Hand-over note after the visit to a supplier of school technology sets.

They want an edge avoiding wheeled robot kit. The robot drives about a table on its own, notices the edge, stops, backs off and turns away. Pupils from about twelve build it, run it, and strip it again for the next class. They would take 2,000 kits a year.

What they asked for:

- Parts cost of about 15 euros a kit, without batteries.
- Assembly with a screwdriver, hex keys and a small spanner. No soldering and no liquid glue in class.
- The teacher wants to show, and measure with a meter, how a signal travels from sensing to decision to motor. Those stages must be open to view and easy to part.
- A 9 V supply from the zinc-carbon block batteries that the schools already stock (24.5 x 16 x 46.5 mm, snap terminals). How many is up to us. One set must last a 60 minute lesson.
- At least 0.2 m/s on a level table, or the class gets bored.
- No wheel may leave the table, whether the robot meets the edge square on or at only 15 degrees to the edge's line. Table tops range from white to dark; adjusting it once for each table is fine.
- With its power leads connected it must park in a storage tray of 225 x 165 x 90 mm.
- Less than 400 g ready to run, so that a fall from the table does little harm.
- Pupils lean on it. A 20 N push straight down over the drive wheels must not bend anything for good.
- One movement of the hand must cut all power.
- Dry classrooms only.

---

**What the edge demands**

The robot must see the edge well before a wheel reaches it. At 0.2 m/s or a little more I expect a stop within 20 mm, so the sensing points need a lead of several times that over every point of support. The shallow approach is the hard case. A single sensor in the middle, 134 mm ahead of the axle, leaves 134 − 70 × tan 75° for a wheel whose outer edge is 70 mm off centre. That is below zero, so the wheel drops first. I need one sensor near each wheel's track.

**Two short decks**

On one low deck, boards and batteries must all lie ahead of the motors, which end 31 mm ahead of the axle. Controller and driver side by side take 78 mm, and two batteries in front of them 16 mm more. The 72 g of batteries then sit 117 mm ahead of the axle, beyond a front support at 70 mm, and take load off the drive wheels.

Two decks of 105 x 120 mm, 25 mm apart, end 106 mm ahead of the axle. Motors and driver go between them; controller and batteries go on top. The batteries lie on their sides: upright, with their snaps on, they would reach 50 + 49 = 99 mm, above the tray's 90 mm.

The decks are 3 mm birch plywood, about 51 g the pair (75.6 cm³ at 0.68 g/cm³). Two 2 mm aluminium decks weigh 136 g and take the robot from 320 to 405 g, over the limit. Plywood can be laser-cut without tooling and painted white afterwards.

**Two wheels and a ball**

A second fixed pair of wheels would have to skid sideways in every turn: 2 × 0.63 N × 70 mm = 88 N mm. The drives give 2 × 0.43 N × 65 mm = 56 N mm at rated torque. A steel ball 70 mm ahead of the axle, with friction of about 0.2, asks for 22 N mm. So it is two driven wheels, 130 mm apart, and a ball caster.

**What the battery leaves for the motors**

A zinc-carbon block has about 15 ohm inside, and a resettable fuse adds 1 ohm. At 0.11 A, with 2 V lost in diode and bridge, each motor gets about 5.2 V. The motor draws 0.046 A through 16.4 ohm and has a constant of 8.9 mN m/A, so it turns at (5.2 − 0.75) / 0.0089 = 500 rad/s. Through 71.6 to 1 and a 70 mm wheel that is 0.24 m/s. A 120 to 1 gearbox would give about 0.15 m/s, and a 50 mm wheel 0.17 m/s; both are too slow.

Each drive wheel carries a quarter of the weight, 0.8 N, so its tyre slips at about 0.8 × 0.8 N × 35 mm = 22 mN m. The drive is rated at 15 mN m and gives 45 mN m with both motors stalled. A motor takes at most 0.35 A, even from an alkaline block, and a bridge output bears 0.6 A.

I choose the L-form gearmotor, with its motor pointing inward. The straight form would reach about 60 mm ahead of the axle, into the driver board's place, which begins at 47 mm.

**Two batteries and one plug**

If one block fed everything, both motors starting would pull about 0.31 A with the controller, and the block would sag to 9 − 0.31 × 16 = 4.0 V. The 5 V regulator needs 5.3 V, so the controller would reset at each start. The left block therefore feeds only the motors and the right one only the logic. A low-drop regulator gets about 7 V.

Two supplies must still go off in one movement. A transistor on the driver passes the motor battery only while the controller's 5 V is present. Pulling the barrel plug at the rear cuts both.

**Holding the wheels up**

The gearbox is 22.5 mm high. A stock 25 mm standoff gives the deck gap, with 1.75 mm below the gearbox and 0.75 mm above it. A bent steel clamp, also 25 mm high, holds each gearbox and supports the rear of the upper deck.

When both wheels share the 20 N push, each carries 10.8 N, 25.5 mm outside the clamp's upright. Across two 3.2 mm holes the 24 mm wide sheet has a section modulus of 17.6 × 1² / 6 = 2.9 mm³, so 1 mm sheet sees 94 MPa. A push at the deck's side edge puts 18.9 N on one wheel, and its clamp sees 164 MPa. The softest DC01 steel yields at 140 MPa and would take a set, so the clamps are HC260LA with a guaranteed yield of at least 240 MPa. Sheet of 0.8 mm would see 257 MPa, too much for that steel as well.

**Looking down past the front**

Each sensor board lies flat on the lower deck's front corner, turned 35 degrees outward. Its emitter and receiver hang 9.4 mm above the table. The receivers lead the caster by about 66 mm on the left and 62 mm on the right. At 15 degrees to the edge, the left one sees it 136 − 13 × tan 75° = 87 mm of travel before the wheel's outer edge gets there; the right one does better.

The receiver is a photodiode on a 100k load. I estimate 3.5 to 17 µA from dark to white tables, or 0.35 to 1.7 V. A trimmer sets the threshold, and a lamp shows the result.

**Boards that can be followed with a meter**

Sensing, decision and drive sit on four separate boards, joined by single jumper leads on 2.54 mm pins. Twelve jumpers run from the controller, over the left side of the upper deck and through one hook-and-loop strap. Four leads join motors and driver. A plug on the driver ends 4.9 mm below the upper deck, enough for the wire to bend over. The dry room lets the boards stay open.

**Bought or made**

Gearboxes and wheels of our own would need at least six moulds. At, say, 3,000 euros each, that is 9 euros a kit in the first year, out of 15. So gearmotors, wheels, caster, standoffs and fasteners are stock units. We make only flat or once-bent pieces: decks by laser, clamps by laser and one bend, boards by etching. The clamp's gearbox holes are drilled in a jig so that the axle's height holds.

**Building and stripping**

Boards, motor leads and both battery leads come soldered.

1. Bolt the gearmotors, which come with their clamps on, to the lower deck.
2. Fit three posts, then the caster.
3. Slide the driver down the front post onto foam pads. A hole in it leaves the covered caster bolt open to its key.
4. Bolt on the sensors and push on the lower plugs while they can be reached.
5. Lower the upper deck with its controller and fit three screws from above.
6. Add upper plugs, strap, wheels and batteries.

Two of the three deck screws lie wholly or partly under the batteries, which lift off their hook-and-loop pads first.

**Check against the note**

The model that follows still lacks the changes asked for below: the pins for the motor leads, keyed plugs for 5 V and ground, more speed on a worn block, and a stop for each sensor board. They must be made before release.

- Cost: not costed. Stock drive units, untooled decks and a single clamp shape serve it. All parts must be priced for 2,000 kits and held against the 15 euros before release.
- Hand tools, no soldering: met. A cable tie would need cutters, to trim it and to strip the kit, and a new tie for each class. The hook-and-loop strap opens by hand and is used again; only the driver's foam pads are renewed for each class.
- Stages open and separable: met for sensors and controller, missed for the driver. The driver sits between the decks; its input leads part at the controller, but its own plugs are in reach only with the upper deck off. The motor leads must therefore run by way of four pins on top of the upper deck, where a meter reaches them and they part by hand. Still to be worked out are the pins' place and holder, and a way for four leads up to them and four back down to the driver, clear of the wheels and the other leads. Whether seeing the driver through the 25 mm gap is enough is a question to the buyer. The single plugs are not keyed, so each can go on a wrong pin. Swapped 5 V and ground can destroy a chip, so each such pair of leads must get keyed two-way plugs and headers.
- 9 V blocks: met, with two.
- 60 minutes: to be tested. 0.35 Ah / 0.11 A gives 3.2 h on paper, but zinc-carbon yields less at this current, and the logic's 5 V sags once its block falls below 5.3 + 2 = 7.3 V off load. If that happens within the hour, the logic needs a larger supply.
- 0.2 m/s: met by calculation at 0.24 m/s on a fresh block, missed on a worn one, which is also to be tested. At 0.2 m/s a motor needs 4.4 V, so the block must hold 4.4 + 2 + 0.11 × 16 = 8.2 V off load, and zinc-carbon soon drops below that. The motors need a lower gear ratio or a second block.
- Staying on the table: the lead is 62 mm at its least against an estimated stop of under 20 mm; to be tested, also on dark tops. Nothing looks backward, so the robot may only back over ground it has just crossed.
- Tray: met, about 202 x 148 x 77 mm with leads.
- Mass: met, 320 g estimated.
- 20 N push: met by calculation. When both wheels share it, the clamp sees 94 MPa and the upper deck about 11 MPa (20 N × 79 mm / 4 on a strip 24 mm wide). At the deck's side edge one wheel carries 18.9 N and its clamp sees 164 MPa, more than the softest DC01 bears but below the 240 MPa that the HC260LA is bought to. This steel too is bent to 0.5 mm inside, since the heads of the lower motor bolts leave no room for a wider bend; both the bend and the push are to be tested.
- One movement to cut power: met by the barrel plug. There is no separate switch.

One more weak spot: a single bolt holds each sensor board, so a knock can turn it and its angle is set by hand. The lower deck must be given a stop for each board's inner edge; it has no room for a second bolt.

design.py (build123d, millimetres) builds the pieces and their assembly, and ends with product, the parts list, where each made piece names the folder of its shop programs. Its other words: bodies: what moves as one, the first standing still; joins: how the copies of a body hold; joints: a tree, each at 0 in the pose drawn; flexible: thin and springy; couples: gears, screws, belts and cables; rolls: how it runs on the floor; cables: drawn only; order: each copy with the way it comes from, and how far; show: about six seconds of the product at work; along: threaded on before the wire is fixed; edge: stands at a table's edge; in_place: wound, tied or threaded where it sits; yearly: how many are made in a year; spec: the ratings, loads, sizes and flows of such a product; drives: what moves each axis. Part 1 of 2:

FILE: design.py
"""Edge avoiding robot kit: two decks, two L-form gearmotors, a ball caster and two downward infrared sensors.

The maker cuts the decks and clamps and builds the four boards; gearmotors, wheels and caster are stock units.
The robot faces -y, and its left side is +x. Of two like copies, the first is the left one.
"""
from math import acos, cos, pi, radians, sin, tan

from build123d import *


SIDES = (1, -1)  # left, right
STANDING = (Align.CENTER, Align.CENTER, Align.MIN)
HANGING = (Align.CENTER, Align.CENTER, Align.MAX)
DRAFT = 0.6  # degrees, on moulded walls

# Wheels; heights count from the wheel's inner face
WHEEL_D, WHEEL_W, TRACK = 70, 10, 130
AXLE_Z = WHEEL_D / 2
TREAD_RIBS, GROOVE_R, GROOVE_DEPTH, TYRE_EDGE = 36, 1.5, 0.9, 0.5
RIM_D, RIM_WALL, RIM_BLEND, RIM_EDGE = 57, 2.3, 2.5, 0.5
LIP_D, LIP_T = 58.5, 1
WEB_Z, WEB_T = 4, 2
WINDOW_R = (12.3, 20)
SPOKE_W = 8.3
CROWN_D, CROWN_H, CROWN_BLEND = 18.5, 1.5, 1.8  # raised middle of the web
NAVE_D, NAVE_OUT = 9, 3.5  # boss that reaches toward the gearbox
SOCKET_Z, SOCKET_FLOOR, SOCKET_PLAY, SCREW_WELL_D = 3.5, 1.5, 0.1, 5.5

MODULE, PRESSURE_ANGLE, SHIFT, BACKLASH = 0.5, 20, 0.3, 0.1
PINION_TEETH, GEAR_TEETH = 11, 32
STAGE = GEAR_TEETH / PINION_TEETH  # four stages: 71.6 to 1
CENTRES = MODULE * (PINION_TEETH + GEAR_TEETH) / 2
GEAR_FACE, GEAR_H, GEAR_BORE, GEAR_FOOT, END_PLAY, FACE_GAP = 1.4, 4.7, 2.15, 1.9, 0.1, 0.4
GEAR_Z = [GEAR_FOOT + level * (GEAR_H + END_PLAY) + rear * (GEAR_FACE + FACE_GAP) for level in (0, 1) for rear in (0, 1)]  # three compound gears and the output gear
OUTPUT_FACE = GEAR_H - GEAR_FACE - FACE_GAP  # the last stage carries most and is the widest
PINION_Z, PINION_H, PINION_BORE = GEAR_FOOT, 3.5, 1.96
THRUST_D, THRUST_H = 3.8, 0.3  # plain end of a compound gear, on which the next gear rides clear of the teeth
PIN_D, PIN_L, PIN_Z, PIN_GRIP, PIN_PLAY, PIN_BOSS_D, LEAD_IN = 2, 13, 0.5, 0.03, 0.1, 4.2, 0.3
SHAFT_D, SHAFT_FLATS, FLAT_L = 5.4, 3.7, 7.5
SHAFT_PIN_DEPTH, SHAFT_SCREW_DEPTH = PIN_Z + PIN_L - GEAR_Z[3], 7.5  # the rear pin is fast in the output gear, so the axle runs in both shells

# Motor, size 130
MOTOR_D, MOTOR_FLATS, CAN_L, CAP_L = 20, 15, 20, 5
CAP_BOSS_D, CAP_BOSS_H = 10, 2
MOTOR_BOSS_D, MOTOR_BOSS_H, MOTOR_SHAFT_D = 6, 1.6, 2
MOTOR_SHAFT_L = PINION_Z + PINION_H  # the pinion is pressed on flush
MOTOR_HOLE = 7.1  # the pinion passes it on the motor's shaft; the jaws centre the motor
KNURL_GROOVES, KNURL_W = 12, 0.12
TAG_Y, TAG_L = 6.6, 3
MOTOR_X = 2 * CENTRES

# Gearbox: z along the output from the inner face, x toward the motor
BOX_BACK, BOX_FRONT, BOX_H, BOX_T, BOX_R, BOX_WALL = -12, 30.5, 22.5, 13, 2.5, 1.3
SEAM_Z, BOX_FILLET = BOX_T / 2, 0.5
BOX_BOLT_D, BOX_BOLT_PITCH = 3.1, 17.5
BOX_BOLTS = [(CENTRES / 2, s * BOX_BOLT_PITCH / 2) for s in SIDES]
PILLAR_W, PILLAR_Y = 6.4, 8.6  # what the bolts clamp through, just clear of the gears
BOX_SCREWS = [(27, s * 7.7) for s in SIDES]
BOX_PEGS = [(-9.2, s * 8.4) for s in SIDES]
SCREW_BOSS_D, SCREW_SINK_D, SCREW_SINK, PILOT_FLOOR = 6.2, 4.5, 2, 0.9
PEG_BOSS_D, PEG_D, PEG_H = 4.2, 2, 2
BEARING_D, BEARING_BOSS_D, COLLAR_H = 5.5, 8, 1
JAW_L, JAW_W, JAW_SPAN, JAW_ARC_D, MOTOR_PLAY = 14, 18, 17.7, 22.8, 0.1
LUG_Z, LUG_L, LUG_W, LUG_H, LUG_PLAY = -4.5, 2.6, 2.4, 0.7, 0.4
STRAP_W, STRAP_T, STRAP_EYE, STRAP_GRIP = 6, 1, 2.4, 0.3
STRAP_Z = STRAP_GRIP - (CAN_L + CAP_L + CAP_BOSS_H)  # moulded short, so that its bow presses the motor home
BOX_X = 40  # from the centre line to the gearbox's inner face
SHAFT_END = TRACK / 2 - WHEEL_W / 2 + SOCKET_Z - BOX_X
WHEEL_TURN = {1: -360 / GEAR_TEETH, -1: 2 * 360 / GEAR_TEETH}

# Decks
DECK_W, DECK_FRONT, DECK_BACK, DECK_T, DECK_R = 105, -106, 14, 3, 1
LOWER_TOP = 22
LOWER_Z = LOWER_TOP - DECK_T
DECK_GAP = 25
UPPER_Z = LOWER_TOP + DECK_GAP
UPPER_TOP = UPPER_Z + DECK_T
M3_HOLE = 3.2
POST_D = 4.5
POST_STUD, POST_THREAD = 6, 7
SIDE_POSTS = [(s * 42.5, -40) for s in SIDES]
FRONT_POST = (20, -79)  # locates the driver board and carries the upper deck's overhang
POSTS = SIDE_POSTS + [FRONT_POST]

# Motor clamps
CLAMP_T, CLAMP_R, CLAMP_W, CLAMP_FOOT, CLAMP_CORNER, CLAMP_EYE_D = 1, 0.5, 24, 11.5, 1.5, 8
CLAMP_H = DECK_GAP  # the rear of the upper deck rests on the clamps
CLAMP_AXLE = AXLE_Z - LOWER_TOP
FOOT_HOLES = [(-6.5, s * 8) for s in SIDES]
CLAMP_HOLES = [(s * x, CLAMP_AXLE + y) for s in SIDES for x, y in BOX_BOLTS]  # two pairs, so that it fits either side
FOOT_BOLTS = [(s * (BOX_X + x), y) for s in SIDES for x, y in FOOT_HOLES]

# Caster; heights count from the ball's centre
CASTER_Y, CUP_D = -70, 17
BALL_D, BALL_PLAY, CUP_LIP_Z = 12, 0.3, -3.5
FLANGE_D, FLANGE_T, CASTER_PCD, SPIGOT_D, SPIGOT_WALL = 36, 2, 28, 12.1, 1.6
SEAT_R, SEAT_PLAY = 6.2, 0.04  # wider than the ball, which bears in its middle
CASTER_TOP = LOWER_Z - BALL_D / 2
CUP_TOP = CASTER_TOP - FLANGE_T
SPIGOT_END = 3.5
CASTER_HOLES = [(CASTER_PCD / 2 * sin(radians(a)), -CASTER_PCD / 2 * cos(radians(a))) for a in (0, 120, 240)]
CASTER_BOLTS = [(x, CASTER_Y + y) for x, y in CASTER_HOLES]

# Standard fasteners
M3, M3_PITCH, NUT_FLATS, NUT_H, LOCK_NUT_H = 3, 0.5, 5.5, 2.4, 4
TAPPING_D, TAPPING_L, TAPPING_PITCH, TAPPING_PILOT, TAPPING_HOLE = 2.2, 9.5, 0.8, 1.7, 2.4
WHEEL_SCREW_D, WHEEL_SCREW_PILOT, WHEEL_SCREW_HOLE = 1.8, 1.4, 2  # half as thick as the shaft over its flats
SPACER_D = 6

# Boards and their parts; a place is (x, y, angle) of the part's middle
BOARD_T, BOARD_R, BOARD_LIFT, TAIL = 1.6, 0.5, 2, 2.6
PITCH, HEADER_PIN, HEADER_OUT, HEADER_HOLE = 2.54, 0.64, 6, 1  # 0.1 inch pin headers
PLUG_W, PLUG_L, PLUG_MOUTH, PLUG_MOUTH_L = 2.5, 14, 1.9, 2
CONTACT_GRIP, BARREL_GRIP = 0.04, 0.01  # how much narrower a sprung contact is than its pin or stud
DIP_ROWS, DIP_SOCKET_W, DIP_SOCKET_H, DIP_W, DIP_H, DIP_HOLE = 7.62, 10, 4.2, 6.4, 3.6, 0.8
LEAD, LED_HOLE = 0.5, 0.9
DIODE_D, DIODE_H, DIODE_DROP, LAMP_D, LAMP_H = 5, 8.6, 4, 3, 5.3
TRIMMER_LEGS = [(-2.5, 2.5), (0, -2.5), (2.5, 2.5)]  # RM-065
TRIMMER_W, TRIMMER_Z, TRIMMER_H, ROTOR_D, ROTOR_H = 6.4, 1.2, 2.6, 5.6, 2
JACK_W, JACK_H, JACK_L, JACK_FRONT, JACK_AXIS, JACK_DEPTH = 9, 11, 14.5, 13.7, 6.5, 9.5  # barrel socket 5.5 x 2.1
JACK_TAGS = [(0, 0, 0), (0, 6, 0), (-4.7, 3, 90)]
BARREL_D, BARREL_BORE, GRIP_D, GRIP_L, RELIEF_D, RELIEF_L = 5.5, 2.1, 9.5, 19, 6.5, 10

# Sensor board: x outward from its inner end
SENSOR_L, SENSOR_W, SENSOR_SPLAY = 41, 24, 35
SENSOR_HOLES = [(3.5, s * 8.5) for s in SIDES]  # one for use on the left, one for the right
SENSOR_BOLTS = [(s * 47.5, -101.5) for s in SIDES]
SENSOR_Z = LOWER_TOP  # clamped flat on the deck; all its solder joints lie ahead of the deck's edge
SENSOR_HEADER, SENSOR_LAMP, SENSOR_CHIP, SENSOR_TRIMMER = (8.5, 0, 0), (11.2, -7.4, 90), (21.5, -5.3, 0), (19.5, 6.3, 90)
EMITTER, RECEIVER = (37, 3.6, 90), (37, -3.6, 90)

# Driver board: origin in its middle
DRIVER_W, DRIVER_AT = 45, (28.5, -69.5)
DRIVER_Z = LOWER_TOP + BOARD_LIFT
DRIVER_CHIP, DRIVER_HEADER = (-1, 5.5, 90), (9, -16, 90)
MOTOR_HEADERS = [(-4.5, -15.5, 0), (-15.5, -15.5, 0)]
SUPPLY_PADS = [(18.5, -2.1), (18.5, 2.1)]  # plus, minus
DRIVER_CORNER_HOLES = [(a * 18.5, b * 18.5) for a in SIDES for b in SIDES]
DRIVER_PORT_D = 5
DRIVER_PORTS = [(x - DRIVER_AT[0], y - DRIVER_AT[1]) for x, y in (FRONT_POST, CASTER_BOLTS[1])]  # for the post, and for the key of a caster bolt
DRIVER_PAD, DRIVER_PADS = (12, 6), [(-2, 19), (11, -8.5), (-16, -3)]

# Controller board: origin in the middle of its rear edge
CONTROLLER_W, CONTROLLER_L = 50, 78
CONTROLLER_Z = UPPER_TOP + BOARD_LIFT
CONTROLLER_HOLES = [(-21, -19.5), (13, -20), (21, -73)]
CONTROLLER_BOLTS = [(x, DECK_BACK + y) for x, y in CONTROLLER_HOLES]
CONTROLLER_CHIP, JACK = (-4.5, -50, 180), (-17.5, -13.2, 0)
REGULATOR, TAB_HOLE, TAB_HOLE_D = (11.2, -57, 180), (2.54, 16.66), 3.5  # TO-220 lying flat, placed by its first pin
CONTROLLER_HEADERS = [(22.3, -20, 0), (22.3, -40, 0), (-21.5, -44, 180), (-21.5, -67, 180)]  # all four are numbered the same way round the board

# 9 V block IEC 6F22 and its snap
BATTERY_W, BATTERY_D, BATTERY_L, BATTERY_R, BATTERY_RIM = 24.5, 16, 44, 2.5, 1.5
END_SINK, BASE_T, BASE_LAP, CREASE_W, CREASE_H = 1, 0.3, 0.7, 0.8, 0.3
STUD_PITCH, STUD_D, CROWN_SOCKET_D, STUD_H = 12.7, 5.8, 8.6, 2.5
SNAP_L, SNAP_W, SNAP_T, SNAP_GAP, SNAP_TAB_W, SNAP_TAB_L = 24, 12, 3.8, 1.2, 7, 10
CONTACT_Z, CONTACT_H = BATTERY_L + 0.3, 3.7
PLUS, MINUS = (-STUD_PITCH / 2, 0), (STUD_PITCH / 2, 0)
BATTERY_PAD, PAD_AT = (11, 25, 2), 27.5  # its size, and its middle from the battery's bottom
BATTERIES = [((8, -77.8), 8), ((-33.5, -48), 90)]  # middle of the bottom face, heading of the terminals
BATTERY_Z = UPPER_TOP + BATTERY_PAD[2] + BATTERY_W / 2

# Wires
WIRE_D, BUNDLE_D = 1.2, 6
WRAP_AT, WRAP_W, WRAP_T, WRAP_EDGE = (56.5, -49, 38), 6, 1.5, 1  # hook-and-loop strap; its soft edges give way where the bundle bends


def lean(height):
    """How far a drafted wall leans over that height."""
    return height * tan(radians(DRAFT))


def polar(radius, angle):
    return radius * cos(angle), radius * sin(angle)


def spot(place):
    x, y, angle = place
    return Location((x, y), angle)


def row(count):
    """The pins of a header, first to last."""
    return [(0, ((count - 1) / 2 - n) * PITCH) for n in range(count)]


def dip_pins(count):
    """The pins of a dual in-line package, in the order of their numbers."""
    return [(s * DIP_ROWS / 2, -s * y) for s in (-1, 1) for _, y in row(count // 2)]


LED_PINS = [(-PITCH / 2, 0), (PITCH / 2, 0)]


def pin_holes(place, pins, diameter):
    with Locations(spot(place)), Locations(*pins):
        Circle(diameter / 2, mode=Mode.SUBTRACT)


# ---- Decks and clamps

def deck_sketch(holes):
    with BuildSketch() as outline:
        with Locations((0, (DECK_FRONT + DECK_BACK) / 2)):
            RectangleRounded(DECK_W, DECK_BACK - DECK_FRONT, DECK_R)
        with Locations(*holes):
            Circle(M3_HOLE / 2, mode=Mode.SUBTRACT)
    return outline.sketch


LOWER_HOLES = POSTS + FOOT_BOLTS + CASTER_BOLTS + SENSOR_BOLTS
UPPER_HOLES = POSTS + CONTROLLER_BOLTS


def make_lower_deck():
    with BuildPart() as deck:
        extrude(deck_sketch(LOWER_HOLES), DECK_T)
    return deck.part


def make_upper_deck():
    with BuildPart() as deck:
        extrude(deck_sketch(UPPER_HOLES), DECK_T)
    return deck.part


def make_motor_clamp():
    """The gearbox lies against x = 0; the foot points to -x."""
    with BuildPart() as clamp:
        with BuildSketch(Plane.XZ) as angle:
            Polygon((0, 0), (0, CLAMP_H), (-CLAMP_T, CLAMP_H), (-CLAMP_T, CLAMP_T), (-CLAMP_FOOT, CLAMP_T), (-CLAMP_FOOT, 0), align=None)
            fillet(angle.vertices().sort_by_distance((-CLAMP_T, CLAMP_T, 0))[0], CLAMP_R)
            fillet(angle.vertices().sort_by_distance((0, 0, 0))[0], CLAMP_R + CLAMP_T)
        extrude(amount=CLAMP_W / 2, both=True)
        fillet(clamp.edges().filter_by(Axis.X).group_by(Axis.Z)[-1] + clamp.edges().filter_by(Axis.Z).group_by(Axis.X)[0], CLAMP_CORNER)
        with BuildSketch():
            with Locations(*FOOT_HOLES):
                Circle(M3_HOLE / 2)
        extrude(amount=CLAMP_T, mode=Mode.SUBTRACT)
        with BuildSketch(Plane.YZ):
            with Locations(*CLAMP_HOLES):
                Circle(M3_HOLE / 2)
            with Locations((0, CLAMP_AXLE)):
                Circle(CLAMP_EYE_D / 2)
        extrude(amount=-CLAMP_T, mode=Mode.SUBTRACT)
    return clamp.part


# ---- Gearmotor, a stock unit

def teeth_sketch(teeth, shift, first):
    """An involute gear; its first tooth stands that many pitches from +x."""
    alpha, pitch = radians(PRESSURE_ANGLE), MODULE * teeth / 2
    base, tip, root = pitch * cos(alpha), pitch + MODULE * (1 + shift), pitch - MODULE * (1.25 - shift)
    thick = MODULE * (pi / 2 + 2 * shift * tan(alpha)) - BACKLASH / 2
    involute = lambda a: tan(a) - a
    half = lambda r: thick / (2 * pitch) + involute(alpha) - involute(acos(base / r))
    flank, foot = (base, (base + tip) / 2, tip), root - MODULE
    with BuildSketch() as tooth:
        with BuildLine():
            for s in SIDES:
                ThreePointArc(*[polar(r, s * half(r)) for r in flank])
            ThreePointArc(*[polar(tip, s * half(tip)) for s in (-1, 0, 1)])
            Polyline(polar(base, half(base)), polar(foot, half(base)), polar(foot, -half(base)), polar(base, -half(base)))
        make_face()
    with BuildSketch() as gear:
        Circle(root)
        with PolarLocations(0, teeth, start_angle=360 * first / teeth):
            add(tooth.sketch)
    return gear.sketch


def make_pinion():
    teeth = teeth_sketch(PINION_TEETH, SHIFT, 0)
    with BuildPart() as pinion:
        extrude(teeth, PINION_H)
        Hole(PINION_BORE / 2)
    return pinion.part


def make_compound_gear():
    wheel, pinion = teeth_sketch(GEAR_TEETH, -SHIFT, 0.5), teeth_sketch(PINION_TEETH, SHIFT, 0)
    with BuildPart() as gear:
        extrude(wheel, GEAR_FACE)
        extrude(pinion, GEAR_H - THRUST_H)
        Cylinder(THRUST_D / 2, GEAR_H, align=STANDING)
        Hole(GEAR_BORE / 2)
    return gear.part


def make_output_gear():
    wheel, length = teeth_sketch(GEAR_TEETH, -SHIFT, 0.5), SHAFT_END - GEAR_Z[3]
    with BuildPart() as gear:
        extrude(wheel, OUTPUT_FACE)
        Cylinder(SHAFT_D / 2, length - FLAT_L, align=STANDING)
        with BuildSketch(Plane.XY.offset(length - FLAT_L)):
            Circle(SHAFT_D / 2)
            Rectangle(SHAFT_FLATS + lean(FLAT_L), 2 * SHAFT_D, mode=Mode.INTERSECT)
        extrude(amount=FLAT_L, taper=DRAFT)
        chamfer(gear.faces().sort_by(Axis.Z)[-1].edges(), 0.3)
        bore([(0, 0)], PIN_D - PIN_GRIP, 0, SHAFT_PIN_DEPTH)
        with Locations((0, 0, length)):
            Hole(WHEEL_SCREW_PILOT / 2, SHAFT_SCREW_DEPTH)
    return gear.part


def box_sketch(inset):
    """The gearbox's outline in its seam, drawn in by inset."""
    with BuildSketch(Plane.XY.offset(SEAM_Z)) as outline:
        with Locations(((BOX_BACK + BOX_FRONT) / 2, 0)):
            RectangleRounded(BOX_FRONT - BOX_BACK - 2 * inset, BOX_H - 2 * inset, BOX_R - inset)
    return outline.sketch


def boss(places, diameter, start, end, mode=Mode.ADD):
    """Drafted bosses that grow from the height start to the height end."""
    high = abs(end - start)
    with Locations(*[Location((x, y, start), (180 * (end < start), 0, 0)) for x, y in places]):
        Cone(diameter / 2, diameter / 2 - lean(high), high, align=STANDING, mode=mode)


def bore(places, diameter, low, high):
    with Locations(*[(x, y, low) for x, y in places]):
        Cylinder(diameter / 2, high - low, align=STANDING, mode=Mode.SUBTRACT)


def lead_in(places, diameter, mouth, way):
    """Chamfers at the mouths of holes that run from there up (1) or down (-1)."""
    with Locations(*[Location((x, y, mouth), (180 * (way < 0), 0, 0)) for x, y in places]):
        Cone(diameter / 2 + LEAD_IN, diameter / 2, LEAD_IN, align=STANDING, mode=Mode.SUBTRACT)


def cored_hole(places, diameter, mouth, floor):
    """Holes left by drafted core pins; the diameter holds at the floor."""
    boss(places, diameter + 2 * lean(abs(floor - mouth)), mouth, floor, Mode.SUBTRACT)


def motor_sketch(diameter, flats, z):
    with BuildSketch(Plane.XY.offset(z)) as outline:
        Circle(diameter / 2)
        Rectangle(flats, 2 * diameter, mode=Mode.INTERSECT)
    return outline.sketch


def pillar_sketch(z):
    with BuildSketch(Plane.XY.offset(z)) as pillars:
        with Locations(*[(CENTRES / 2, s * (PILLAR_Y + (BOX_H - BOX_WALL) / 2) / 2) for s in SIDES]):
            Rectangle(PILLAR_W, (BOX_H - BOX_WALL) / 2 - PILLAR_Y)
    return pillars.sketch


def jaw_sketch():
    """Two jaws that hold the motor by its flats."""
    with BuildSketch() as jaws:
        with Locations((MOTOR_X, 0)):
            Circle(JAW_ARC_D / 2)
            Rectangle(JAW_SPAN, JAW_W, mode=Mode.INTERSECT)
    return jaws.sketch


def make_inner_shell():
    outside, inside, jaws, pillars = box_sketch(0), box_sketch(BOX_WALL), jaw_sketch(), pillar_sketch(BOX_WALL)
    seat = Pos(MOTOR_X, 0) * motor_sketch(MOTOR_D + MOTOR_PLAY, MOTOR_FLATS + MOTOR_PLAY, 0)
    with BuildPart() as shell:
        extrude(jaws, -JAW_L, taper=DRAFT)
        extrude(seat, -JAW_L, taper=-DRAFT, mode=Mode.SUBTRACT)
        with BuildSketch(Plane.XZ):  # a lug with a ramp on each jaw, for the strap
            for s in SIDES:
                foot, nose = MOTOR_X + s * (JAW_SPAN / 2 - lean(JAW_L)), MOTOR_X + s * (JAW_SPAN / 2 + LUG_H)
                Polygon(*[(foot, LUG_Z), (foot, LUG_Z - LUG_L), (nose, LUG_Z - LUG_H), (nose, LUG_Z)][::s], align=None)
        extrude(amount=LUG_W / 2, both=True)
        extrude(outside, -SEAM_Z, taper=DRAFT)
        extrude(inside, BOX_WALL - SEAM_Z, taper=DRAFT, mode=Mode.SUBTRACT)
        fillet(shell.edges().filter_by_position(Axis.Z, BOX_WALL - 0.01, BOX_WALL + 0.01), BOX_FILLET)
        extrude(pillars, SEAM_Z - BOX_WALL, taper=DRAFT)
        boss(BOX_SCREWS, SCREW_BOSS_D, BOX_WALL, SEAM_Z)
        boss(BOX_PEGS, PEG_BOSS_D, BOX_WALL, SEAM_Z)
        boss(BOX_PEGS, PEG_D, SEAM_Z, SEAM_Z + PEG_H)
        chamfer(shell.edges().group_by(Axis.Z)[-1], 0.3)
        boss([(CENTRES, 0)], PIN_BOSS_D, BOX_WALL, GEAR_Z[0] - END_PLAY)
        boss([(0, 0)], PIN_BOSS_D, BOX_WALL, GEAR_Z[1] - END_PLAY)
        bore([(0, 0)], PIN_D + PIN_PLAY, 0, SEAM_Z)  # the axle's inner bearing
        lead_in([(0, 0)], PIN_D + PIN_PLAY, GEAR_Z[1] - END_PLAY, -1)
        bore([(CENTRES, 0)], PIN_D + PIN_PLAY, PIN_Z - END_PLAY, SEAM_Z)
        lead_in([(CENTRES, 0)], PIN_D + PIN_PLAY, GEAR_Z[0] - END_PLAY, -1)
        bore([(MOTOR_X, 0)], MOTOR_HOLE, 0, BOX_WALL)
        cored_hole(BOX_SCREWS, TAPPING_PILOT, SEAM_Z, PILOT_FLOOR)
        cored_hole(BOX_BOLTS, BOX_BOLT_D, SEAM_Z, 0)
        cored_hole(BOX_PEGS, PEG_D, 0, SEAM_Z - BOX_WALL)
    return shell.part


def make_outer_shell():
    roof, thrust = BOX_T - BOX_WALL, GEAR_Z[3] + OUTPUT_FACE + END_PLAY
    outside, inside, pillars = box_sketch(0), box_sketch(BOX_WALL), pillar_sketch(roof)
    with BuildPart() as shell:
        extrude(outside, BOX_T - SEAM_Z, taper=DRAFT)
        extrude(inside, roof - SEAM_Z, taper=DRAFT, mode=Mode.SUBTRACT)
        fillet(shell.edges().filter_by_position(Axis.Z, roof - 0.01, BOX_T + 0.01), BOX_FILLET)
        extrude(pillars, SEAM_Z - roof, taper=DRAFT)
        boss(BOX_SCREWS, SCREW_BOSS_D, roof, SEAM_Z)
        boss(BOX_PEGS, PEG_BOSS_D, roof, SEAM_Z)
        boss([(CENTRES, 0)], PIN_BOSS_D, roof, thrust)
        boss([(CENTRES, 0)], PIN_BOSS_D, BOX_T, BOX_T + COLLAR_H)
        boss([(0, 0)], BEARING_BOSS_D, roof, thrust)
        boss([(0, 0)], BEARING_BOSS_D, BOX_T, BOX_T + COLLAR_H)
        bore([(0, 0)], BEARING_D, thrust, BOX_T + COLLAR_H)
        lead_in([(0, 0)], BEARING_D, thrust, 1)
        bore([(CENTRES, 0)], PIN_D - PIN_GRIP, SEAM_Z, PIN_Z + PIN_L)
        lead_in([(CENTRES, 0)], PIN_D - PIN_GRIP, thrust, 1)
        boss(BOX_PEGS, PEG_D + PIN_PLAY, SEAM_Z, roof, Mode.SUBTRACT)
        cored_hole(BOX_SCREWS, TAPPING_HOLE, SEAM_Z, BOX_T - SCREW_SINK)
        cored_hole(BOX_SCREWS, SCREW_SINK_D, BOX_T, BOX_T - SCREW_SINK)
        cored_hole(BOX_BOLTS, BOX_BOLT_D, SEAM_Z, BOX_T)
    return shell.part


def make_motor_strap():
    """It goes round the motor's end and hooks over the lugs; origin in the middle of the motor's front face."""
    top = LUG_Z + STRAP_EYE
    with BuildPart() as strap:
        with BuildSketch(Plane.XZ) as bow:
            with Locations((0, top)):
                Rectangle(JAW_SPAN + 2 * STRAP_T, top - STRAP_Z + STRAP_T, align=(Align.CENTER, Align.MAX))
                fillet(bow.vertices().group_by(Axis.Y)[0], 2 * STRAP_T)
                Rectangle(JAW_SPAN, top - STRAP_Z, align=(Align.CENTER, Align.MAX), mode=Mode.SUBTRACT)
                fillet(bow.vertices().filter_by(lambda v: abs(v.Y - STRAP_Z) < 0.01), STRAP_T)
        extrude(amount=STRAP_W / 2, both=True)
        fillet(strap.edges().filter_by(Axis.X).group_by(Axis.Z)[-1], STRAP_EYE)
        with Locations((0, 0, LUG_Z)):
            Box(2 * JAW_SPAN, LUG_W + LUG_PLAY, LUG_L + LUG_PLAY, align=HANGING, mode=Mode.SUBTRACT)
    return strap.part


def make_motor_can():
    outline = motor_sketch(MOTOR_D, MOTOR_FLATS, 0)
    with BuildPart() as can:
        extrude(outline, -CAN_L)
        fillet(can.faces().sort_by(Axis.Z)[-1].edges(), 0.9)
        Cylinder(MOTOR_BOSS_D / 2, MOTOR_BOSS_H, align=STANDING)
        bore([(0, 0)], MOTOR_SHAFT_D + 0.04, -CAN_L, MOTOR_BOSS_H)
    return can.part


def make_motor_cap():
    outline = motor_sketch(MOTOR_D, MOTOR_FLATS, -CAN_L)
    with BuildPart() as cap:
        extrude(outline, -CAP_L)
        fillet(cap.faces().sort_by(Axis.Z)[0].edges(), 0.6)
        with Locations((0, 0, -CAN_L - CAP_L)):
            Cylinder(CAP_BOSS_D / 2, CAP_BOSS_H, align=HANGING)
        bore([(0, 0)], MOTOR_SHAFT_D + 0.04, -CAN_L - CAP_L, -CAN_L)
    return cap.part


def make_motor_terminals():
    with BuildPart() as tags:
        with Locations(*[(0, s * TAG_Y, -CAN_L - CAP_L) for s in SIDES]):
            Box(2, 0.4, TAG_L, align=HANGING)
    return tags.part


def make_motor_shaft():
    with BuildPart() as shaft:
        with Locations((0, 0, MOTOR_SHAFT_L)):
            Cylinder(MOTOR_SHAFT_D / 2, MOTOR_SHAFT_L + CAN_L + CAP_L - END_PLAY, align=HANGING)
        chamfer(shaft.edges().filter_by(GeomType.CIRCLE), 0.2)
        with Locations((0, 0, PINION_Z)), PolarLocations(MOTOR_SHAFT_D / 2, KNURL_GROOVES):  # straight knurl under the pinion
            Box(KNURL_W, KNURL_W, PINION_H, rotation=(0, 0, 45), align=STANDING, mode=Mode.SUBTRACT)
    return shaft.part


# ---- Wheel, a stock unit

def make_wheel_hub():
    rim, lip, seat_h, web_top = RIM_D / 2, LIP_D / 2, WHEEL_W - LIP_T, WEB_Z + WEB_T
    inner, crown, nave, well = rim - RIM_WALL, CROWN_D / 2, NAVE_D / 2, SCREW_WELL_D / 2
    blends = [([(inner, WEB_Z), (inner, web_top)], RIM_BLEND), ([(inner, 0), (inner, WHEEL_W), (lip, WHEEL_W)], RIM_EDGE),
              ([(crown, web_top), (crown - CROWN_H, web_top + CROWN_H)], CROWN_BLEND)]
    with BuildPart() as hub:
        with BuildSketch(Plane.XZ) as section:
            Polygon((0, -NAVE_OUT), (nave - lean(NAVE_OUT + WEB_Z), -NAVE_OUT), (nave, WEB_Z), (inner, WEB_Z), (inner, 0),
                    (rim, 0), (rim, seat_h), (lip, seat_h), (lip, WHEEL_W), (inner, WHEEL_W), (inner, web_top), (crown, web_top), (crown - CROWN_H, web_top + CROWN_H),
                    (well, web_top + CROWN_H), (well, SOCKET_Z + SOCKET_FLOOR), (0, SOCKET_Z + SOCKET_FLOOR), align=None)
            for corners, radius in blends:
                fillet([section.vertices().sort_by_distance(corner)[0] for corner in corners], radius)
        revolve(axis=Axis.Z)
        with BuildSketch(Plane.XY.offset(WEB_Z)) as windows:
            Circle(WINDOW_R[1])
            Circle(WINDOW_R[0], mode=Mode.SUBTRACT)
            with PolarLocations(0, 2, angular_range=180):
                Rectangle(RIM_D, SPOKE_W, mode=Mode.SUBTRACT)
            fillet(windows.vertices().filter_by(lambda v: min(abs(v.X), abs(v.Y)) < SPOKE_W), 0.6)
        extrude(amount=WEB_T, mode=Mode.SUBTRACT)
        with BuildSketch(Plane.XY.offset(-NAVE_OUT)):  # socket for the double-flat shaft
            Circle((SHAFT_D + SOCKET_PLAY) / 2)
            Rectangle(SHAFT_FLATS + SOCKET_PLAY, 2 * SHAFT_D, mode=Mode.INTERSECT)
        extrude(amount=NAVE_OUT + SOCKET_Z, taper=DRAFT, mode=Mode.SUBTRACT)
        chamfer(hub.faces().sort_by(Axis.Z)[0].inner_wires()[0].edges(), LEAD_IN)
        bore([(0, 0)], WHEEL_SCREW_HOLE, SOCKET_Z, WHEEL_W)
    return hub.part


def make_tyre():
    seat, rebate, seat_h, tread = RIM_D / 2, LIP_D / 2, WHEEL_W - LIP_T, WHEEL_D / 2
    with BuildPart() as tyre:
        with BuildSketch(Plane.XZ):
            Polygon((seat, 0), (tread - TYRE_EDGE, 0), (tread, TYRE_EDGE), (tread, WHEEL_W - TYRE_EDGE), (tread - TYRE_EDGE, WHEEL_W),
                    (rebate, WHEEL_W), (rebate, seat_h), (seat, seat_h), align=None)
        revolve(axis=Axis.Z)
        with PolarLocations(tread + GROOVE_R - GROOVE_DEPTH, TREAD_RIBS, start_angle=WHEEL_TURN[1] / 2):
            Cylinder(GROOVE_R, WHEEL_W, align=STANDING, mode=Mode.SUBTRACT)
    return tyre.part


# ---- Caster, a stock unit

def flange(low):
    with BuildSketch(Plane.XY.offset(low)) as outline:
        Circle(FLANGE_D / 2)
        with Locations(*CASTER_HOLES):
            Circle(M3_HOLE / 2, mode=Mode.SUBTRACT)
    return outline.sketch


def make_caster_cup():
    high, room, nose, plate = CUP_TOP - FLANGE_T, (BALL_D + BALL_PLAY) / 2, CUP_D / 2 - lean(CUP_TOP), flange(CUP_TOP - FLANGE_T)
    with BuildPart() as cup:
        Sphere(nose, arc_size2=0, align=HANGING)
        Cone(nose, CUP_D / 2, high, align=STANDING)
        extrude(plate, FLANGE_T)
        fillet(cup.edges().filter_by(GeomType.CIRCLE).filter_by(lambda e: abs(e.radius - CUP_D / 2) < 0.01), 1)
        Sphere(room, arc_size2=0, align=HANGING, mode=Mode.SUBTRACT)
        Cone(room, room + lean(CUP_TOP), CUP_TOP, align=STANDING, mode=Mode.SUBTRACT)
        chamfer(cup.faces().sort_by(Axis.Z)[-1].inner_wires().sort_by(SortBy.LENGTH)[-1].edges(), 0.4)
        split(bisect_by=Plane.XY.offset(CUP_LIP_Z))
    return cup.part


def make_caster_base():
    """Its hollow spigot closes the cup, and its floor is the ball's seat."""
    spigot, seat, plate = SPIGOT_D / 2, BALL_D / 2 + SEAT_PLAY, flange(CUP_TOP)
    floor = seat + SPIGOT_WALL
    with BuildPart() as base:
        with Locations((0, 0, SPIGOT_END)):
            Cone(spigot, spigot + lean(CUP_TOP - SPIGOT_END), CUP_TOP - SPIGOT_END, align=STANDING)
        extrude(plate, FLANGE_T)
        with Locations((0, 0, floor)):
            Cone(spigot - SPIGOT_WALL, spigot - SPIGOT_WALL + lean(CASTER_TOP - floor), CASTER_TOP - floor, align=STANDING, mode=Mode.SUBTRACT)
        with Locations((0, 0, seat - SEAT_R)):
            Sphere(SEAT_R, mode=Mode.SUBTRACT)
    return base.part


def make_caster_ball():
    with BuildPart() as ball:
        Sphere(BALL_D / 2)
    return ball.part


# ---- Circuit boards, with the holes of the parts that are pieces of their own

def make_sensor_board():
    with BuildPart() as board:
        with BuildSketch():
            RectangleRounded(SENSOR_L, SENSOR_W, BOARD_R, align=(Align.MIN, Align.CENTER))
            pin_holes((0, 0, 0), SENSOR_HOLES, M3_HOLE)
            pin_holes(SENSOR_HEADER, row(3), HEADER_HOLE)
            pin_holes(SENSOR_CHIP, dip_pins(8), DIP_HOLE)
            pin_holes(SENSOR_TRIMMER, TRIMMER_LEGS, HEADER_HOLE)
            for place in (SENSOR_LAMP, EMITTER, RECEIVER):
                pin_holes(place, LED_PINS, LED_HOLE)
        extrude(amount=BOARD_T)
    return board.part


def make_driver_board():
    with BuildPart() as board:
        with BuildSketch():
            RectangleRounded(DRIVER_W, DRIVER_W, BOARD_R)
            pin_holes((0, 0, 0), DRIVER_CORNER_HOLES, M3_HOLE)
            pin_holes((0, 0, 0), DRIVER_PORTS, DRIVER_PORT_D)
            pin_holes(DRIVER_CHIP, dip_pins(16), DIP_HOLE)
            pin_holes(DRIVER_HEADER, row(6), HEADER_HOLE)
            for place in MOTOR_HEADERS:
                pin_holes(place, row(2), HEADER_HOLE)
        extrude(amount=BOARD_T)
    return board.part


def make_controller_board():
    with BuildPart() as board:
        with BuildSketch():
            RectangleRounded(CONTROLLER_W, CONTROLLER_L, BOARD_R, align=(Align.CENTER, Align.MAX))
            pin_holes((0, 0, 0), CONTROLLER_HOLES, M3_HOLE)
            pin_holes(CONTROLLER_CHIP, dip_pins(28), DIP_HOLE)
            pin_holes(REGULATOR, [TAB_HOLE], TAB_HOLE_D)
            for place in CONTROLLER_HEADERS:
                pin_holes(place, row(6), HEADER_HOLE)
            with Locations(spot(JACK)), Locations(*map(spot, JACK_TAGS)):
                SlotOverall(3, 1, mode=Mode.SUBTRACT)
        extrude(amount=BOARD_T)
    return board.part


# ---- Bought parts on the boards; z = 0 is the face that they stand on

def make_header_pin():
    with BuildPart() as pin:
        with Locations((0, 0, -TAIL)):
            Box(HEADER_PIN, HEADER_PIN, TAIL + PITCH + HEADER_OUT, align=STANDING)
    return pin.part


def make_header_bar(count):
    with BuildPart() as bar:
        with BuildSketch():
            Rectangle(PITCH, count * PITCH)
            with Locations(*[(s * PITCH / 2, y) for s in SIDES for _, y in row(count - 1)]):
                Rectangle(PITCH / 4, PITCH / 4, rotation=45, mode=Mode.SUBTRACT)
            with Locations(*row(count)):
                Rectangle(HEADER_PIN, HEADER_PIN, mode=Mode.SUBTRACT)
        extrude(amount=PITCH)
    return bar.part


def make_jumper_plug():
    with BuildPart() as plug:
        Box(PLUG_W, PLUG_W, PLUG_L, align=STANDING)
        Box(HEADER_PIN - CONTACT_GRIP, HEADER_PIN - CONTACT_GRIP, HEADER_OUT + 1, align=STANDING, mode=Mode.SUBTRACT)
        with Locations((0, 0, PLUG_L)):
            Box(PLUG_MOUTH, PLUG_MOUTH, PLUG_MOUTH_L, align=HANGING, mode=Mode.SUBTRACT)
        with Locations((PLUG_W / 2, 0, HEADER_OUT + 1)):  # window of the contact's latch
            Box(0.6, 1.4, 2, align=STANDING, mode=Mode.SUBTRACT)
    return plug.part


def make_chip_legs(count):
    shoulder = DIP_ROWS / 2 + LEAD / 2 - DIP_W / 2
    with BuildPart() as legs:
        with Locations(*[(x, y, -TAIL) for x, y in dip_pins(count)]):
            Box(LEAD, LEAD, TAIL + DIP_SOCKET_H, align=STANDING)
        with Locations(*[(x / abs(x) * (DIP_W + shoulder) / 2, y, DIP_SOCKET_H) for x, y in dip_pins(count)]):
            Box(shoulder, 3 * LEAD, 0.6 * DIP_H, align=STANDING)
    return legs.part


def make_chip(count):
    """A dual in-line chip in its socket."""
    length = count / 2 * PITCH
    with BuildPart() as chip:
        with BuildSketch():
            Rectangle(DIP_SOCKET_W, length)
            with Locations(*dip_pins(count)):
                Rectangle(LEAD, LEAD, mode=Mode.SUBTRACT)
        extrude(amount=DIP_SOCKET_H)
        with Locations((0, 0, DIP_SOCKET_H)):
            Box(DIP_W, length - 0.6, DIP_H, align=STANDING)
        chamfer(chip.faces().sort_by(Axis.Z)[-1].edges(), 0.4)
        with Locations((0, length / 2 - 0.6, DIP_SOCKET_H + DIP_H)):
            Hole(0.8, 0.6)
    return chip.part


def make_lens(diameter, height, lift):
    with BuildPart() as lens:
        with Locations((0, 0, lift)):
            Cylinder(diameter / 2, height, align=STANDING)
            fillet(lens.edges().sort_by(Axis.Z)[-1], 0.48 * diameter)
            Cylinder(diameter / 2 + 0.4, 1, align=STANDING)
    return lens.part


def make_lens_lead(lift):
    with BuildPart() as lead:
        with Locations((0, 0, lift)):
            Box(LEAD, LEAD, lift + TAIL, align=HANGING)
    return lead.part


def make_trimmer_base():
    with BuildPart() as base:
        with BuildSketch(Plane.XY.offset(TRIMMER_Z)):
            RectangleRounded(TRIMMER_W, TRIMMER_W, 0.6)
        extrude(amount=TRIMMER_H)
    return base.part


def make_trimmer_rotor():
    with BuildPart() as rotor:
        with Locations((0, 0, TRIMMER_Z + TRIMMER_H)):
            Cylinder(ROTOR_D / 2, ROTOR_H, align=STANDING)
        chamfer(rotor.edges().sort_by(Axis.Z)[-1], 0.3)
        with Locations((0, 0, TRIMMER_Z + TRIMMER_H + ROTOR_H)), PolarLocations(0, 2, angular_range=180):
            Box(0.6 * ROTOR_D, 0.7, ROTOR_H / 2, align=HANGING, mode=Mode.SUBTRACT)
    return rotor.part


def make_trimmer_legs():
    with BuildPart() as legs:
        with Locations(*[(x, y, 0) for x, y in TRIMMER_LEGS]):
            Box(0.8, LEAD, TAIL, align=HANGING)
            Box(1.4, 1.4, TRIMMER_Z, align=STANDING)
    return legs.part


def jack_face():
    return Plane((0, JACK_FRONT, JACK_AXIS), x_dir=(1, 0, 0), z_dir=(0, 1, 0))


def make_barrel_socket():
    with BuildPart() as socket:
        with Locations((0, JACK_FRONT, 0)):
            Box(JACK_W, 3.5, JACK_H, align=(Align.CENTER, Align.MAX, Align.MIN))
            Box(JACK_W, JACK_L, JACK_AXIS, align=(Align.CENTER, Align.MAX, Align.MIN))
        with Locations(jack_face()):
            Cylinder(0.9 * (JACK_H - JACK_AXIS), JACK_L, align=HANGING)
            Cylinder(BARREL_D / 2 + 0.05, JACK_DEPTH, align=HANGING, mode=Mode.SUBTRACT)
    return socket.part


def make_barrel_socket_contacts():
    with BuildPart() as metal:
        with Locations(*map(spot, JACK_TAGS)):
            Box(2.4, 0.6, TAIL, align=HANGING)
        with Locations(jack_face().offset(-JACK_DEPTH)):
            Cylinder(BARREL_BORE / 2, JACK_DEPTH - 1, align=STANDING)
    return metal.part


def make_barrel():
    """The barrel plug's metal; z = 0 is the socket's face."""
    with BuildPart() as barrel:
        Cylinder(BARREL_D / 2, JACK_DEPTH, align=HANGING)
        chamfer(barrel.edges().sort_by(Axis.Z)[0], 0.4)
        Hole((BARREL_BORE - BARREL_GRIP) / 2)
    return barrel.part


def make_barrel_grip():
    with BuildPart() as grip:
        Cylinder(GRIP_D / 2, GRIP_L, align=STANDING)
        chamfer(grip.edges().filter_by(GeomType.CIRCLE), 0.8)
        with Locations((0, 0, GRIP_L)):
            Cone(RELIEF_D / 2, RELIEF_D / 2 - 0.6, RELIEF_L, align=STANDING)
        with Locations(*[(0, 0, GRIP_L + n * RELIEF_L / 4) for n in (1, 2, 3)]):
            Torus(RELIEF_D / 2, 0.7, mode=Mode.SUBTRACT)
        bore([(0, 0)], 2.5 * WIRE_D, GRIP_L + RELIEF_L - 2, GRIP_L + RELIEF_L)
    return grip.part


# ---- Batteries: z from the bottom to the terminals, x along the wide side

def base_sketch():
    inset = BATTERY_RIM - BASE_LAP
    with BuildSketch(Plane.XY.offset(END_SINK)) as outline:
        RectangleRounded(BATTERY_W - 2 * inset, BATTERY_D - 2 * inset, BATTERY_R - inset)
    return outline.sketch


def make_battery_base():
    outline = base_sketch()
    with BuildPart() as base:
        extrude(outline, -BASE_T)
        with BuildSketch(Plane.XY.offset(END_SINK - BASE_T)):  # two crossed creases stiffen it
            for s in SIDES:
                SlotCenterPoint((0, 0), (BATTERY_W / 2 - 2 * BATTERY_RIM, s * (BATTERY_D / 2 - 2 * BATTERY_RIM)), CREASE_W)
        extrude(amount=-CREASE_H)
    return base.part


def make_battery():
    top, base = BATTERY_L - END_SINK, base_sketch()
    with BuildPart() as battery:
        with BuildSketch():
            RectangleRounded(BATTERY_W, BATTERY_D, BATTERY_R)
        extrude(amount=BATTERY_L)
        fillet(battery.edges().group_by(Axis.Z)[0] + battery.edges().group_by(Axis.Z)[-1], 0.8)
        with BuildSketch(Plane.XY, Plane.XY.offset(top)):  # the jacket is rolled in over a plate at each end
            RectangleRounded(BATTERY_W - 2 * BATTERY_RIM, BATTERY_D - 2 * BATTERY_RIM, BATTERY_R - BATTERY_RIM)
        extrude(amount=END_SINK, mode=Mode.SUBTRACT)
        extrude(base, -BASE_T, mode=Mode.SUBTRACT)
        with BuildSketch(Plane.XY.offset(top)):
            with Locations(PLUS):
                Circle(STUD_D / 2)
            with Locations(MINUS):
                RegularPolygon(CROWN_SOCKET_D / 2, 6)
        extrude(amount=END_SINK + STUD_H)
        bore([MINUS], STUD_D, BATTERY_L, BATTERY_L + STUD_H)
    return battery.part


def make_snap_socket():
    with BuildPart() as socket:
        with Locations((*PLUS, CONTACT_Z)):
            Cylinder(CROWN_SOCKET_D / 2, CONTACT_H, align=STANDING)
        bore([PLUS], STUD_D - CONTACT_GRIP, CONTACT_Z, BATTERY_L + STUD_H)
    return socket.part


def make_snap_stud():
    with BuildPart() as stud:
        with Locations((*MINUS, CONTACT_Z)):
            Cylinder((STUD_D + CONTACT_GRIP) / 2, CONTACT_H, align=STANDING)
        chamfer(stud.edges().sort_by(Axis.Z)[0], 0.3)
    return stud.part


def make_battery_snap():
    low = BATTERY_L + SNAP_GAP
    with BuildPart() as snap:
        with BuildSketch(Plane.XY.offset(low)) as outline:
            RectangleRounded(SNAP_L, SNAP_W, 0.45 * SNAP_W)
            Rectangle(SNAP_TAB_W, SNAP_TAB_L, align=(Align.CENTER, Align.MIN))
            fillet(outline.vertices().filter_by(lambda v: abs(abs(v.X) - SNAP_TAB_W / 2) < 0.01 and abs(v.Y - SNAP_W / 2) < 0.01), 2.5)
            fillet(outline.vertices().group_by(Axis.Y)[-1], 1.3)
        extrude(amount=SNAP_T)
        fillet(snap.faces().sort_by(Axis.Z)[-1].edges(), 1.1)
        bore([PLUS], CROWN_SOCKET_D, low, CONTACT_Z + CONTACT_H)
        bore([MINUS], CROWN_SOCKET_D, low, BATTERY_L + STUD_H)
        bore([MINUS], STUD_D + CONTACT_GRIP, low, CONTACT_Z + CONTACT_H)
    return snap.part


def make_pad(width, length, thickness):
    with BuildPart() as pad:
        Box(width, length, thickness, align=STANDING)
    return pad.part


def make_wire_strap():
    """Closed round a bundle that runs along y; its end laps over the outer half, toward +x."""
    inside, lap = BUNDLE_D / 2, BUNDLE_D / 2 + 2 * WRAP_T
    with BuildPart() as strap:
        with BuildSketch(Plane.XZ):
            Circle(lap)
            Rectangle(2 * lap, 2 * lap, align=(Align.MIN, Align.CENTER), mode=Mode.INTERSECT)
            Circle(inside + WRAP_T)
            Circle(inside, mode=Mode.SUBTRACT)
        extrude(amount=WRAP_W / 2, both=True)
        mouths = strap.edges().filter_by(GeomType.CIRCLE).filter_by(lambda e: abs(e.radius - inside) < 0.01).group_by(Axis.Y)
        chamfer(mouths[0] + mouths[-1], WRAP_EDGE)
    return strap.part


# ---- Standard fasteners

def make_screw(diameter, length, head_d, head_h, crown, point):
    with BuildPart() as screw:
        Cylinder(diameter / 2, length, align=HANGING)
        chamfer(screw.edges().sort_by(Axis.Z)[0], point)
        Cylinder(head_d / 2, head_h, align=STANDING)
        fillet(screw.edges().sort_by(Axis.Z)[-1], crown)
        with Locations((0, 0, head_h)), PolarLocations(0, 2, angular_range=180):
            Box(diameter, diameter / 4, head_h / 2, align=HANGING, mode=Mode.SUBTRACT)
    return screw.part


def make_pan_screw(length):
    return make_screw(M3, length, 5.6, 2.4, 1.3, 0.35)  # ISO 7045


def make_tapping_screw(diameter, length):
    return make_screw(diameter, length, 1.9 * diameter, 0.8 * diameter, diameter / 3, diameter / 3)


def make_button_screw(length):
    with BuildPart() as screw:  # ISO 7380
        Cylinder(M3 / 2, length, align=HANGING)
        chamfer(screw.edges().sort_by(Axis.Z)[0], 0.35)
        Cylinder(5.7 / 2, 1.65, align=STANDING)
        fillet(screw.edges().sort_by(Axis.Z)[-1], 1.4)
        with BuildSketch(Plane.XY.offset(1.65)):
            RegularPolygon(1, 6, major_radius=False)
        extrude(amount=-1.1, mode=Mode.SUBTRACT)
    return screw.part


def make_nut(height):
    with BuildPart() as nut:
        Cylinder(NUT_FLATS / 2 + 0.55, height, align=STANDING)
        chamfer(nut.edges().filter_by(GeomType.CIRCLE), 0.5)
        with BuildSketch():
            RegularPolygon(NUT_FLATS / 2, 6, major_radius=False)
            Circle(M3 / 2, mode=Mode.SUBTRACT)
        extrude(amount=height, mode=Mode.INTERSECT)
    return nut.part


def make_lock_nut():
    body = make_nut(NUT_H)
    with BuildPart() as nut:  # ISO 10511
        add(body)
        with Locations((0, 0, NUT_H)):
            Cone(2.6, 2.2, LOCK_NUT_H - NUT_H, align=STANDING)
        Hole(M3 / 2)
    return nut.part


def make_post():
    """A round standoff with a stud below and a tapped hole above; z = 0 is its lower shoulder."""
    with BuildPart() as post:
        Cylinder(POST_D / 2, DECK_GAP, align=STANDING)
        Cylinder(M3 / 2, POST_STUD, align=HANGING)
        chamfer(post.edges().sort_by(Axis.Z)[0], LEAD_IN)
        bore([(0, 0)], M3, DECK_GAP - POST_THREAD, DECK_GAP)
    return post.part


def make_spacer():
    with BuildPart() as spacer:
        Cylinder(SPACER_D / 2, BOARD_LIFT, align=STANDING)
        Hole(M3_HOLE / 2)
    return spacer.part


def make_gear_pin():
    with BuildPart() as pin:
        Cylinder(PIN_D / 2, PIN_L, align=STANDING)
        chamfer(pin.edges().filter_by(GeomType.CIRCLE), 0.2)
    return pin.part


# ---- Where things stand

BOX = {s: Plane((s * BOX_X, 0, AXLE_Z), x_dir=(0, -1, 0), z_dir=(s, 0, 0)).location for s in SIDES}
MOTOR = {s: BOX[s] * Pos(MOTOR_X, 0, 0) for s in SIDES}
WHEEL = {s: BOX[s] * Pos(0, 0, SHAFT_END - SOCKET_Z) * Rot(Z=WHEEL_TURN[s]) for s in SIDES}
SENSOR = {s: Pos(*bolt, SENSOR_Z) * Rot(Z=s * SENSOR_SPLAY - 90) * Pos(-hole[0], -hole[1]) for s, bolt, hole in zip(SIDES, SENSOR_BOLTS, SENSOR_HOLES)}
DRIVER = Pos(*DRIVER_AT, DRIVER_Z)
CONTROLLER = Pos(0, DECK_BACK, CONTROLLER_Z)
CASTER = Pos(0, CASTER_Y, BALL_D / 2)
BATTERY = [Pos(*at, BATTERY_Z) * Rot(Z=heading) * Plane(x_dir=(0, 0, 1), z_dir=(1, 0, 0), origin=(0, 0, 0)).location for at, heading in BATTERIES]
FLIP = Rot(X=180)

NUTS = {
    "clamps": [Pos(*at, LOWER_TOP + CLAMP_T) * Rot(Z=90) for at in FOOT_BOLTS],
    "caster": [Pos(*at, LOWER_Z - 2 * FLANGE_T - NUT_H) for at in CASTER_BOLTS],
    "sensors": [Pos(*at, LOWER_Z - NUT_H) for at in SENSOR_BOLTS],
    "controller": [Pos(*at, UPPER_Z - NUT_H) for at in CONTROLLER_BOLTS],
    "posts": [Pos(*at, LOWER_Z - NUT_H) for at in POSTS],
}


def on(board, place):
    return board * Pos(0, 0, BOARD_T) * spot(place)


def under(board, place):
    return board * spot(place) * FLIP


POWER_PLUG = on(CONTROLLER, JACK) * jack_face().location
# Headers 0 to 3 are the controller's ports, 4 the driver's inputs, 5 and 6 the sensors', 7 and 8 the motors'
HEADERS = ([(on(CONTROLLER, place), 6) for place in CONTROLLER_HEADERS] + [(on(DRIVER, DRIVER_HEADER), 6)]
           + [(on(SENSOR[s], SENSOR_HEADER), 3) for s in SIDES] + [(on(DRIVER, place), 2) for place in MOTOR_HEADERS])
PINS = {(header, pin): place * Pos(*at) for header, (place, count) in enumerate(HEADERS) for pin, at in enumerate(row(count), 1)}
# Every six-way header has ground on pin 1, 5 V on pin 2 and signals on the other four
# Jumpers as (header, pin). On the controller: the driver's six, pin for pin; then 5 V, ground and signal of each sensor
JUMPERS = ([(0, pin) for pin in range(1, 7)] + [(2, 2), (2, 1), (1, 5), (3, 2), (3, 1), (1, 3)],
           [(4, pin) for pin in range(1, 7)], [key for key in PINS if key[0] in (5, 6)], [key for key in PINS if key[0] in (7, 8)])
UPPER_PLUGS, DRIVER_PLUGS, SENSOR_PLUGS, MOTOR_PLUGS = ([PINS[key] * Pos(0, 0, PITCH) for key in keys] for keys in JUMPERS)
PLUGS = UPPER_PLUGS + DRIVER_PLUGS + SENSOR_PLUGS + MOTOR_PLUGS


# ---- Wiring

def wire(colour, *corners):
    """A wire along the corners, each rounded as widely as its two legs allow."""
    points = [Vector(c) for c in corners]
    legs = [b - a for a, b in zip(points, points[1:])]
    turns = [0, *(tan(radians(a.get_angle(b)) / 2) for a, b in zip(legs, legs[1:])), 0]
    radii = [leg.length / max(a + b, 1e-6) for leg, a, b in zip(legs, turns, turns[1:])]
    marks = [(points[0], legs[0])]
    for n in range(1, len(legs)):
        reach = turns[n] * min(radii[n - 1], radii[n])
        marks += [(points[n] - legs[n - 1].normalized() * reach, legs[n - 1]), (points[n] + legs[n].normalized() * reach, legs[n])]
    marks.append((points[-1], legs[-1]))
    kept = [m for m, after in zip(marks, marks[1:]) if (after[0] - m[0]).length > 0.05] + marks[-1:]
    return {"d": WIRE_D, "finish": f"{colour} plastic",
            "through": [["frame", [round(v, 2) for v in at], [round(v, 3) for v in way.normalized()]] for at, way in kept]}


def point(place, x, y, z):
    return (place * Pos(x, y, z)).position


def out_of(plug, rise):
    """From the crimp in a plug, straight up to the first bend."""
    return [point(plug, 0, 0, PLUG_L - PLUG_MOUTH_L), point(plug, 0, 0, PLUG_L + rise)]


def down_the_side(strand):
    """One of the bundle's fourteen strands: down past the upper deck's left edge, and forward through the strap."""
    a, b = STRANDS[strand]
    x, y, z = WRAP_AT
    return [(x + a, y + 9.5 + b, z + 19 + a), (x + a, y + 9.5 + b, z - b), (x + a, y, z - b), (x + a, y - 6.5, z - b)]


# Across the bundle: outward, and rearward where it hangs down
STRANDS = [polar(r * WIRE_D, radians(a)) for r, a in ((1.75, 90), (2, 60), (1.75, 30), (1, 60), (1, 120), (1.75, 150), (1, 180), (1.75, 210), (1, 240), (1, 0), (1.75, 330), (0, 0), (1, 300), (1.75, 270))]
UNDER_DECK = 3.45  # rise above a lower plug that keeps the wire clear of the upper deck
DRIVER_WIRES = [
    wire("red", *out_of(upper, 7.5 - 0.5 * n), (42, 0.7 * upper.position.Y - 13, 72 - n), *down_the_side(n),
         (lower.position.X + 8, -67, 45.2), *out_of(lower, UNDER_DECK)[::-1])
    for n, (upper, lower) in enumerate(zip(UPPER_PLUGS, DRIVER_PLUGS))]
# Left sensor, then right sensor: colour, strand, rise above the upper plug, corners over the top, corners under the upper deck
SENSOR_ROUTES = [
    ("red", 9, 5.5, [(14, -38, 72), (42, -42, 65)], [(52, -74, 43), (47, -96, 42)]),
    ("red", 11, 5.5, [(14, -41, 70), (42, -45, 63)], [(54, -76, 42), (53.5, -103, 45)]),
    ("red", 10, 5, [(41, -35, 68)], [(55.5, -78, 40.5), (56, -104, 45.5)]),
    ("red", 8, 3.5, [(12, -53, 69), (40, -50, 64.5)], [(51, -72, 44), (49, -98, 41), (35, -100, 36), (22, -98, 45), (-24, -99, 44.5)]),
    ("red", 7, 3, [(12, -56, 68), (40, -52, 64)], [(49.5, -72, 45), (48, -95, 45), (-26, -97, 44)]),
    ("red", 6, 5.5, [(41, -31, 69)], [(50.5, -70, 42.5), (48.5, -96.5, 43.8), (-27, -95, 43)]),
]
SENSOR_WIRES = [
    wire(colour, *out_of(upper, rise), *over, *down_the_side(strand), *below, *out_of(lower, UNDER_DECK + DRIVER_Z - SENSOR_Z)[::-1])
    for (colour, strand, rise, over, below), upper, lower in zip(SENSOR_ROUTES, UPPER_PLUGS[len(DRIVER_PLUGS):], SENSOR_PLUGS)]
MOTOR_ROUTES = [[(5, -52, 41), (25, -69, 45)], [(4, -50, 27), (6, -66, 41), (30, -73, 43.5)], [(-6, -55, 43), (3, -76, 44)], [(-8, -50, 30), (-12, -70, 43), (-5, -80, 24), (4, -85, 45)]]
MOTOR_WIRES = [
    wire("black", *[point(MOTOR[s], 0, s * up * -TAG_Y, -CAN_L - CAP_L - out) for out in (TAG_L, TAG_L + 7)], *route, *out_of(plug, UNDER_DECK)[::-1])
    for (s, up), route, plug in zip([(s, up) for s in SIDES for up in SIDES], MOTOR_ROUTES, MOTOR_PLUGS)]
SNAP_Z = BATTERY_L + SNAP_GAP + SNAP_T / 2
MOTOR_SUPPLY_WIRES = [
    wire(colour, *[point(BATTERY[0], -s * WIRE_D / 2, out, SNAP_Z) for out in (SNAP_TAB_L, SNAP_TAB_L + 5)], *loop, *down_the_side(strand),
         point(DRIVER, *pad, 14), point(DRIVER, *pad, BOARD_T))
    for colour, s, strand, loop, pad in (("red", 1, 12, [(69, -96, 65), (75, -86, 57), (60, -62, 54)], SUPPLY_PADS[0]),
                                         ("black", -1, 13, [(67, -94, 67), (73, -85, 60), (59, -62, 55.5)], SUPPLY_PADS[1]))]
LOGIC_SUPPLY_WIRES = [
    wire(colour, point(BATTERY[1], s * WIRE_D / 2, SNAP_TAB_L, SNAP_Z), (-20, 0.5, 67.5 + s * WIRE_D / 2), (-21, 10, 69 + s * WIRE_D / 2), (-38, 32, 62 + s), (-62, 56, 57 + s),
         *[point(POWER_PLUG, 0, -s * WIRE_D / 2, GRIP_L + RELIEF_L + out) for out in (14, -2)])
    for colour, s in (("red", -1), ("black", 1))]

if __name__ == "__main__":
    clamp, inner_shell, outer_shell, strap = make_motor_clamp(), make_inner_shell(), make_outer_shell(), make_motor_strap()
    can, cap, tags, motor_shaft = make_motor_can(), make_motor_cap(), make_motor_terminals(), make_motor_shaft()
    pinion, gear, output_gear, gear_pin = make_pinion(), make_compound_gear(), make_output_gear(), make_gear_pin()
    hub, tyre, sensor_board = make_wheel_hub(), make_tyre(), make_sensor_board()
    two_way, three_way, six_way, header_pin = make_header_bar(2), make_header_bar(3), make_header_bar(6), make_header_pin()
    plug, amplifier, amplifier_legs = make_jumper_plug(), make_chip(8), make_chip_legs(8)
    emitter, receiver, lamp = make_lens(DIODE_D, DIODE_H, DIODE_DROP), make_lens(DIODE_D, DIODE_H, DIODE_DROP), make_lens(LAMP_D, LAMP_H, 0)
    emitter_lead, receiver_lead, lamp_lead = make_lens_lead(DIODE_DROP), make_lens_lead(DIODE_DROP), make_lens_lead(0)
    trimmer_base, trimmer_rotor, trimmer_legs = make_trimmer_base(), make_trimmer_rotor(), make_trimmer_legs()
    battery, snap, snap_socket, snap_stud = make_battery(), make_battery_snap(), make_snap_socket(), make_snap_stud()
    battery_pad, driver_pad = make_pad(*BATTERY_PAD), make_pad(*DRIVER_PAD, BOARD_LIFT)
    battery_base, post, post_screw = make_battery_base(), make_post(), make_button_screw(8)
    caster_bolt, motor_bolt, deck_bolt, controller_bolt = make_button_screw(10), make_pan_screw(20), make_pan_screw(12), make_pan_screw(10)
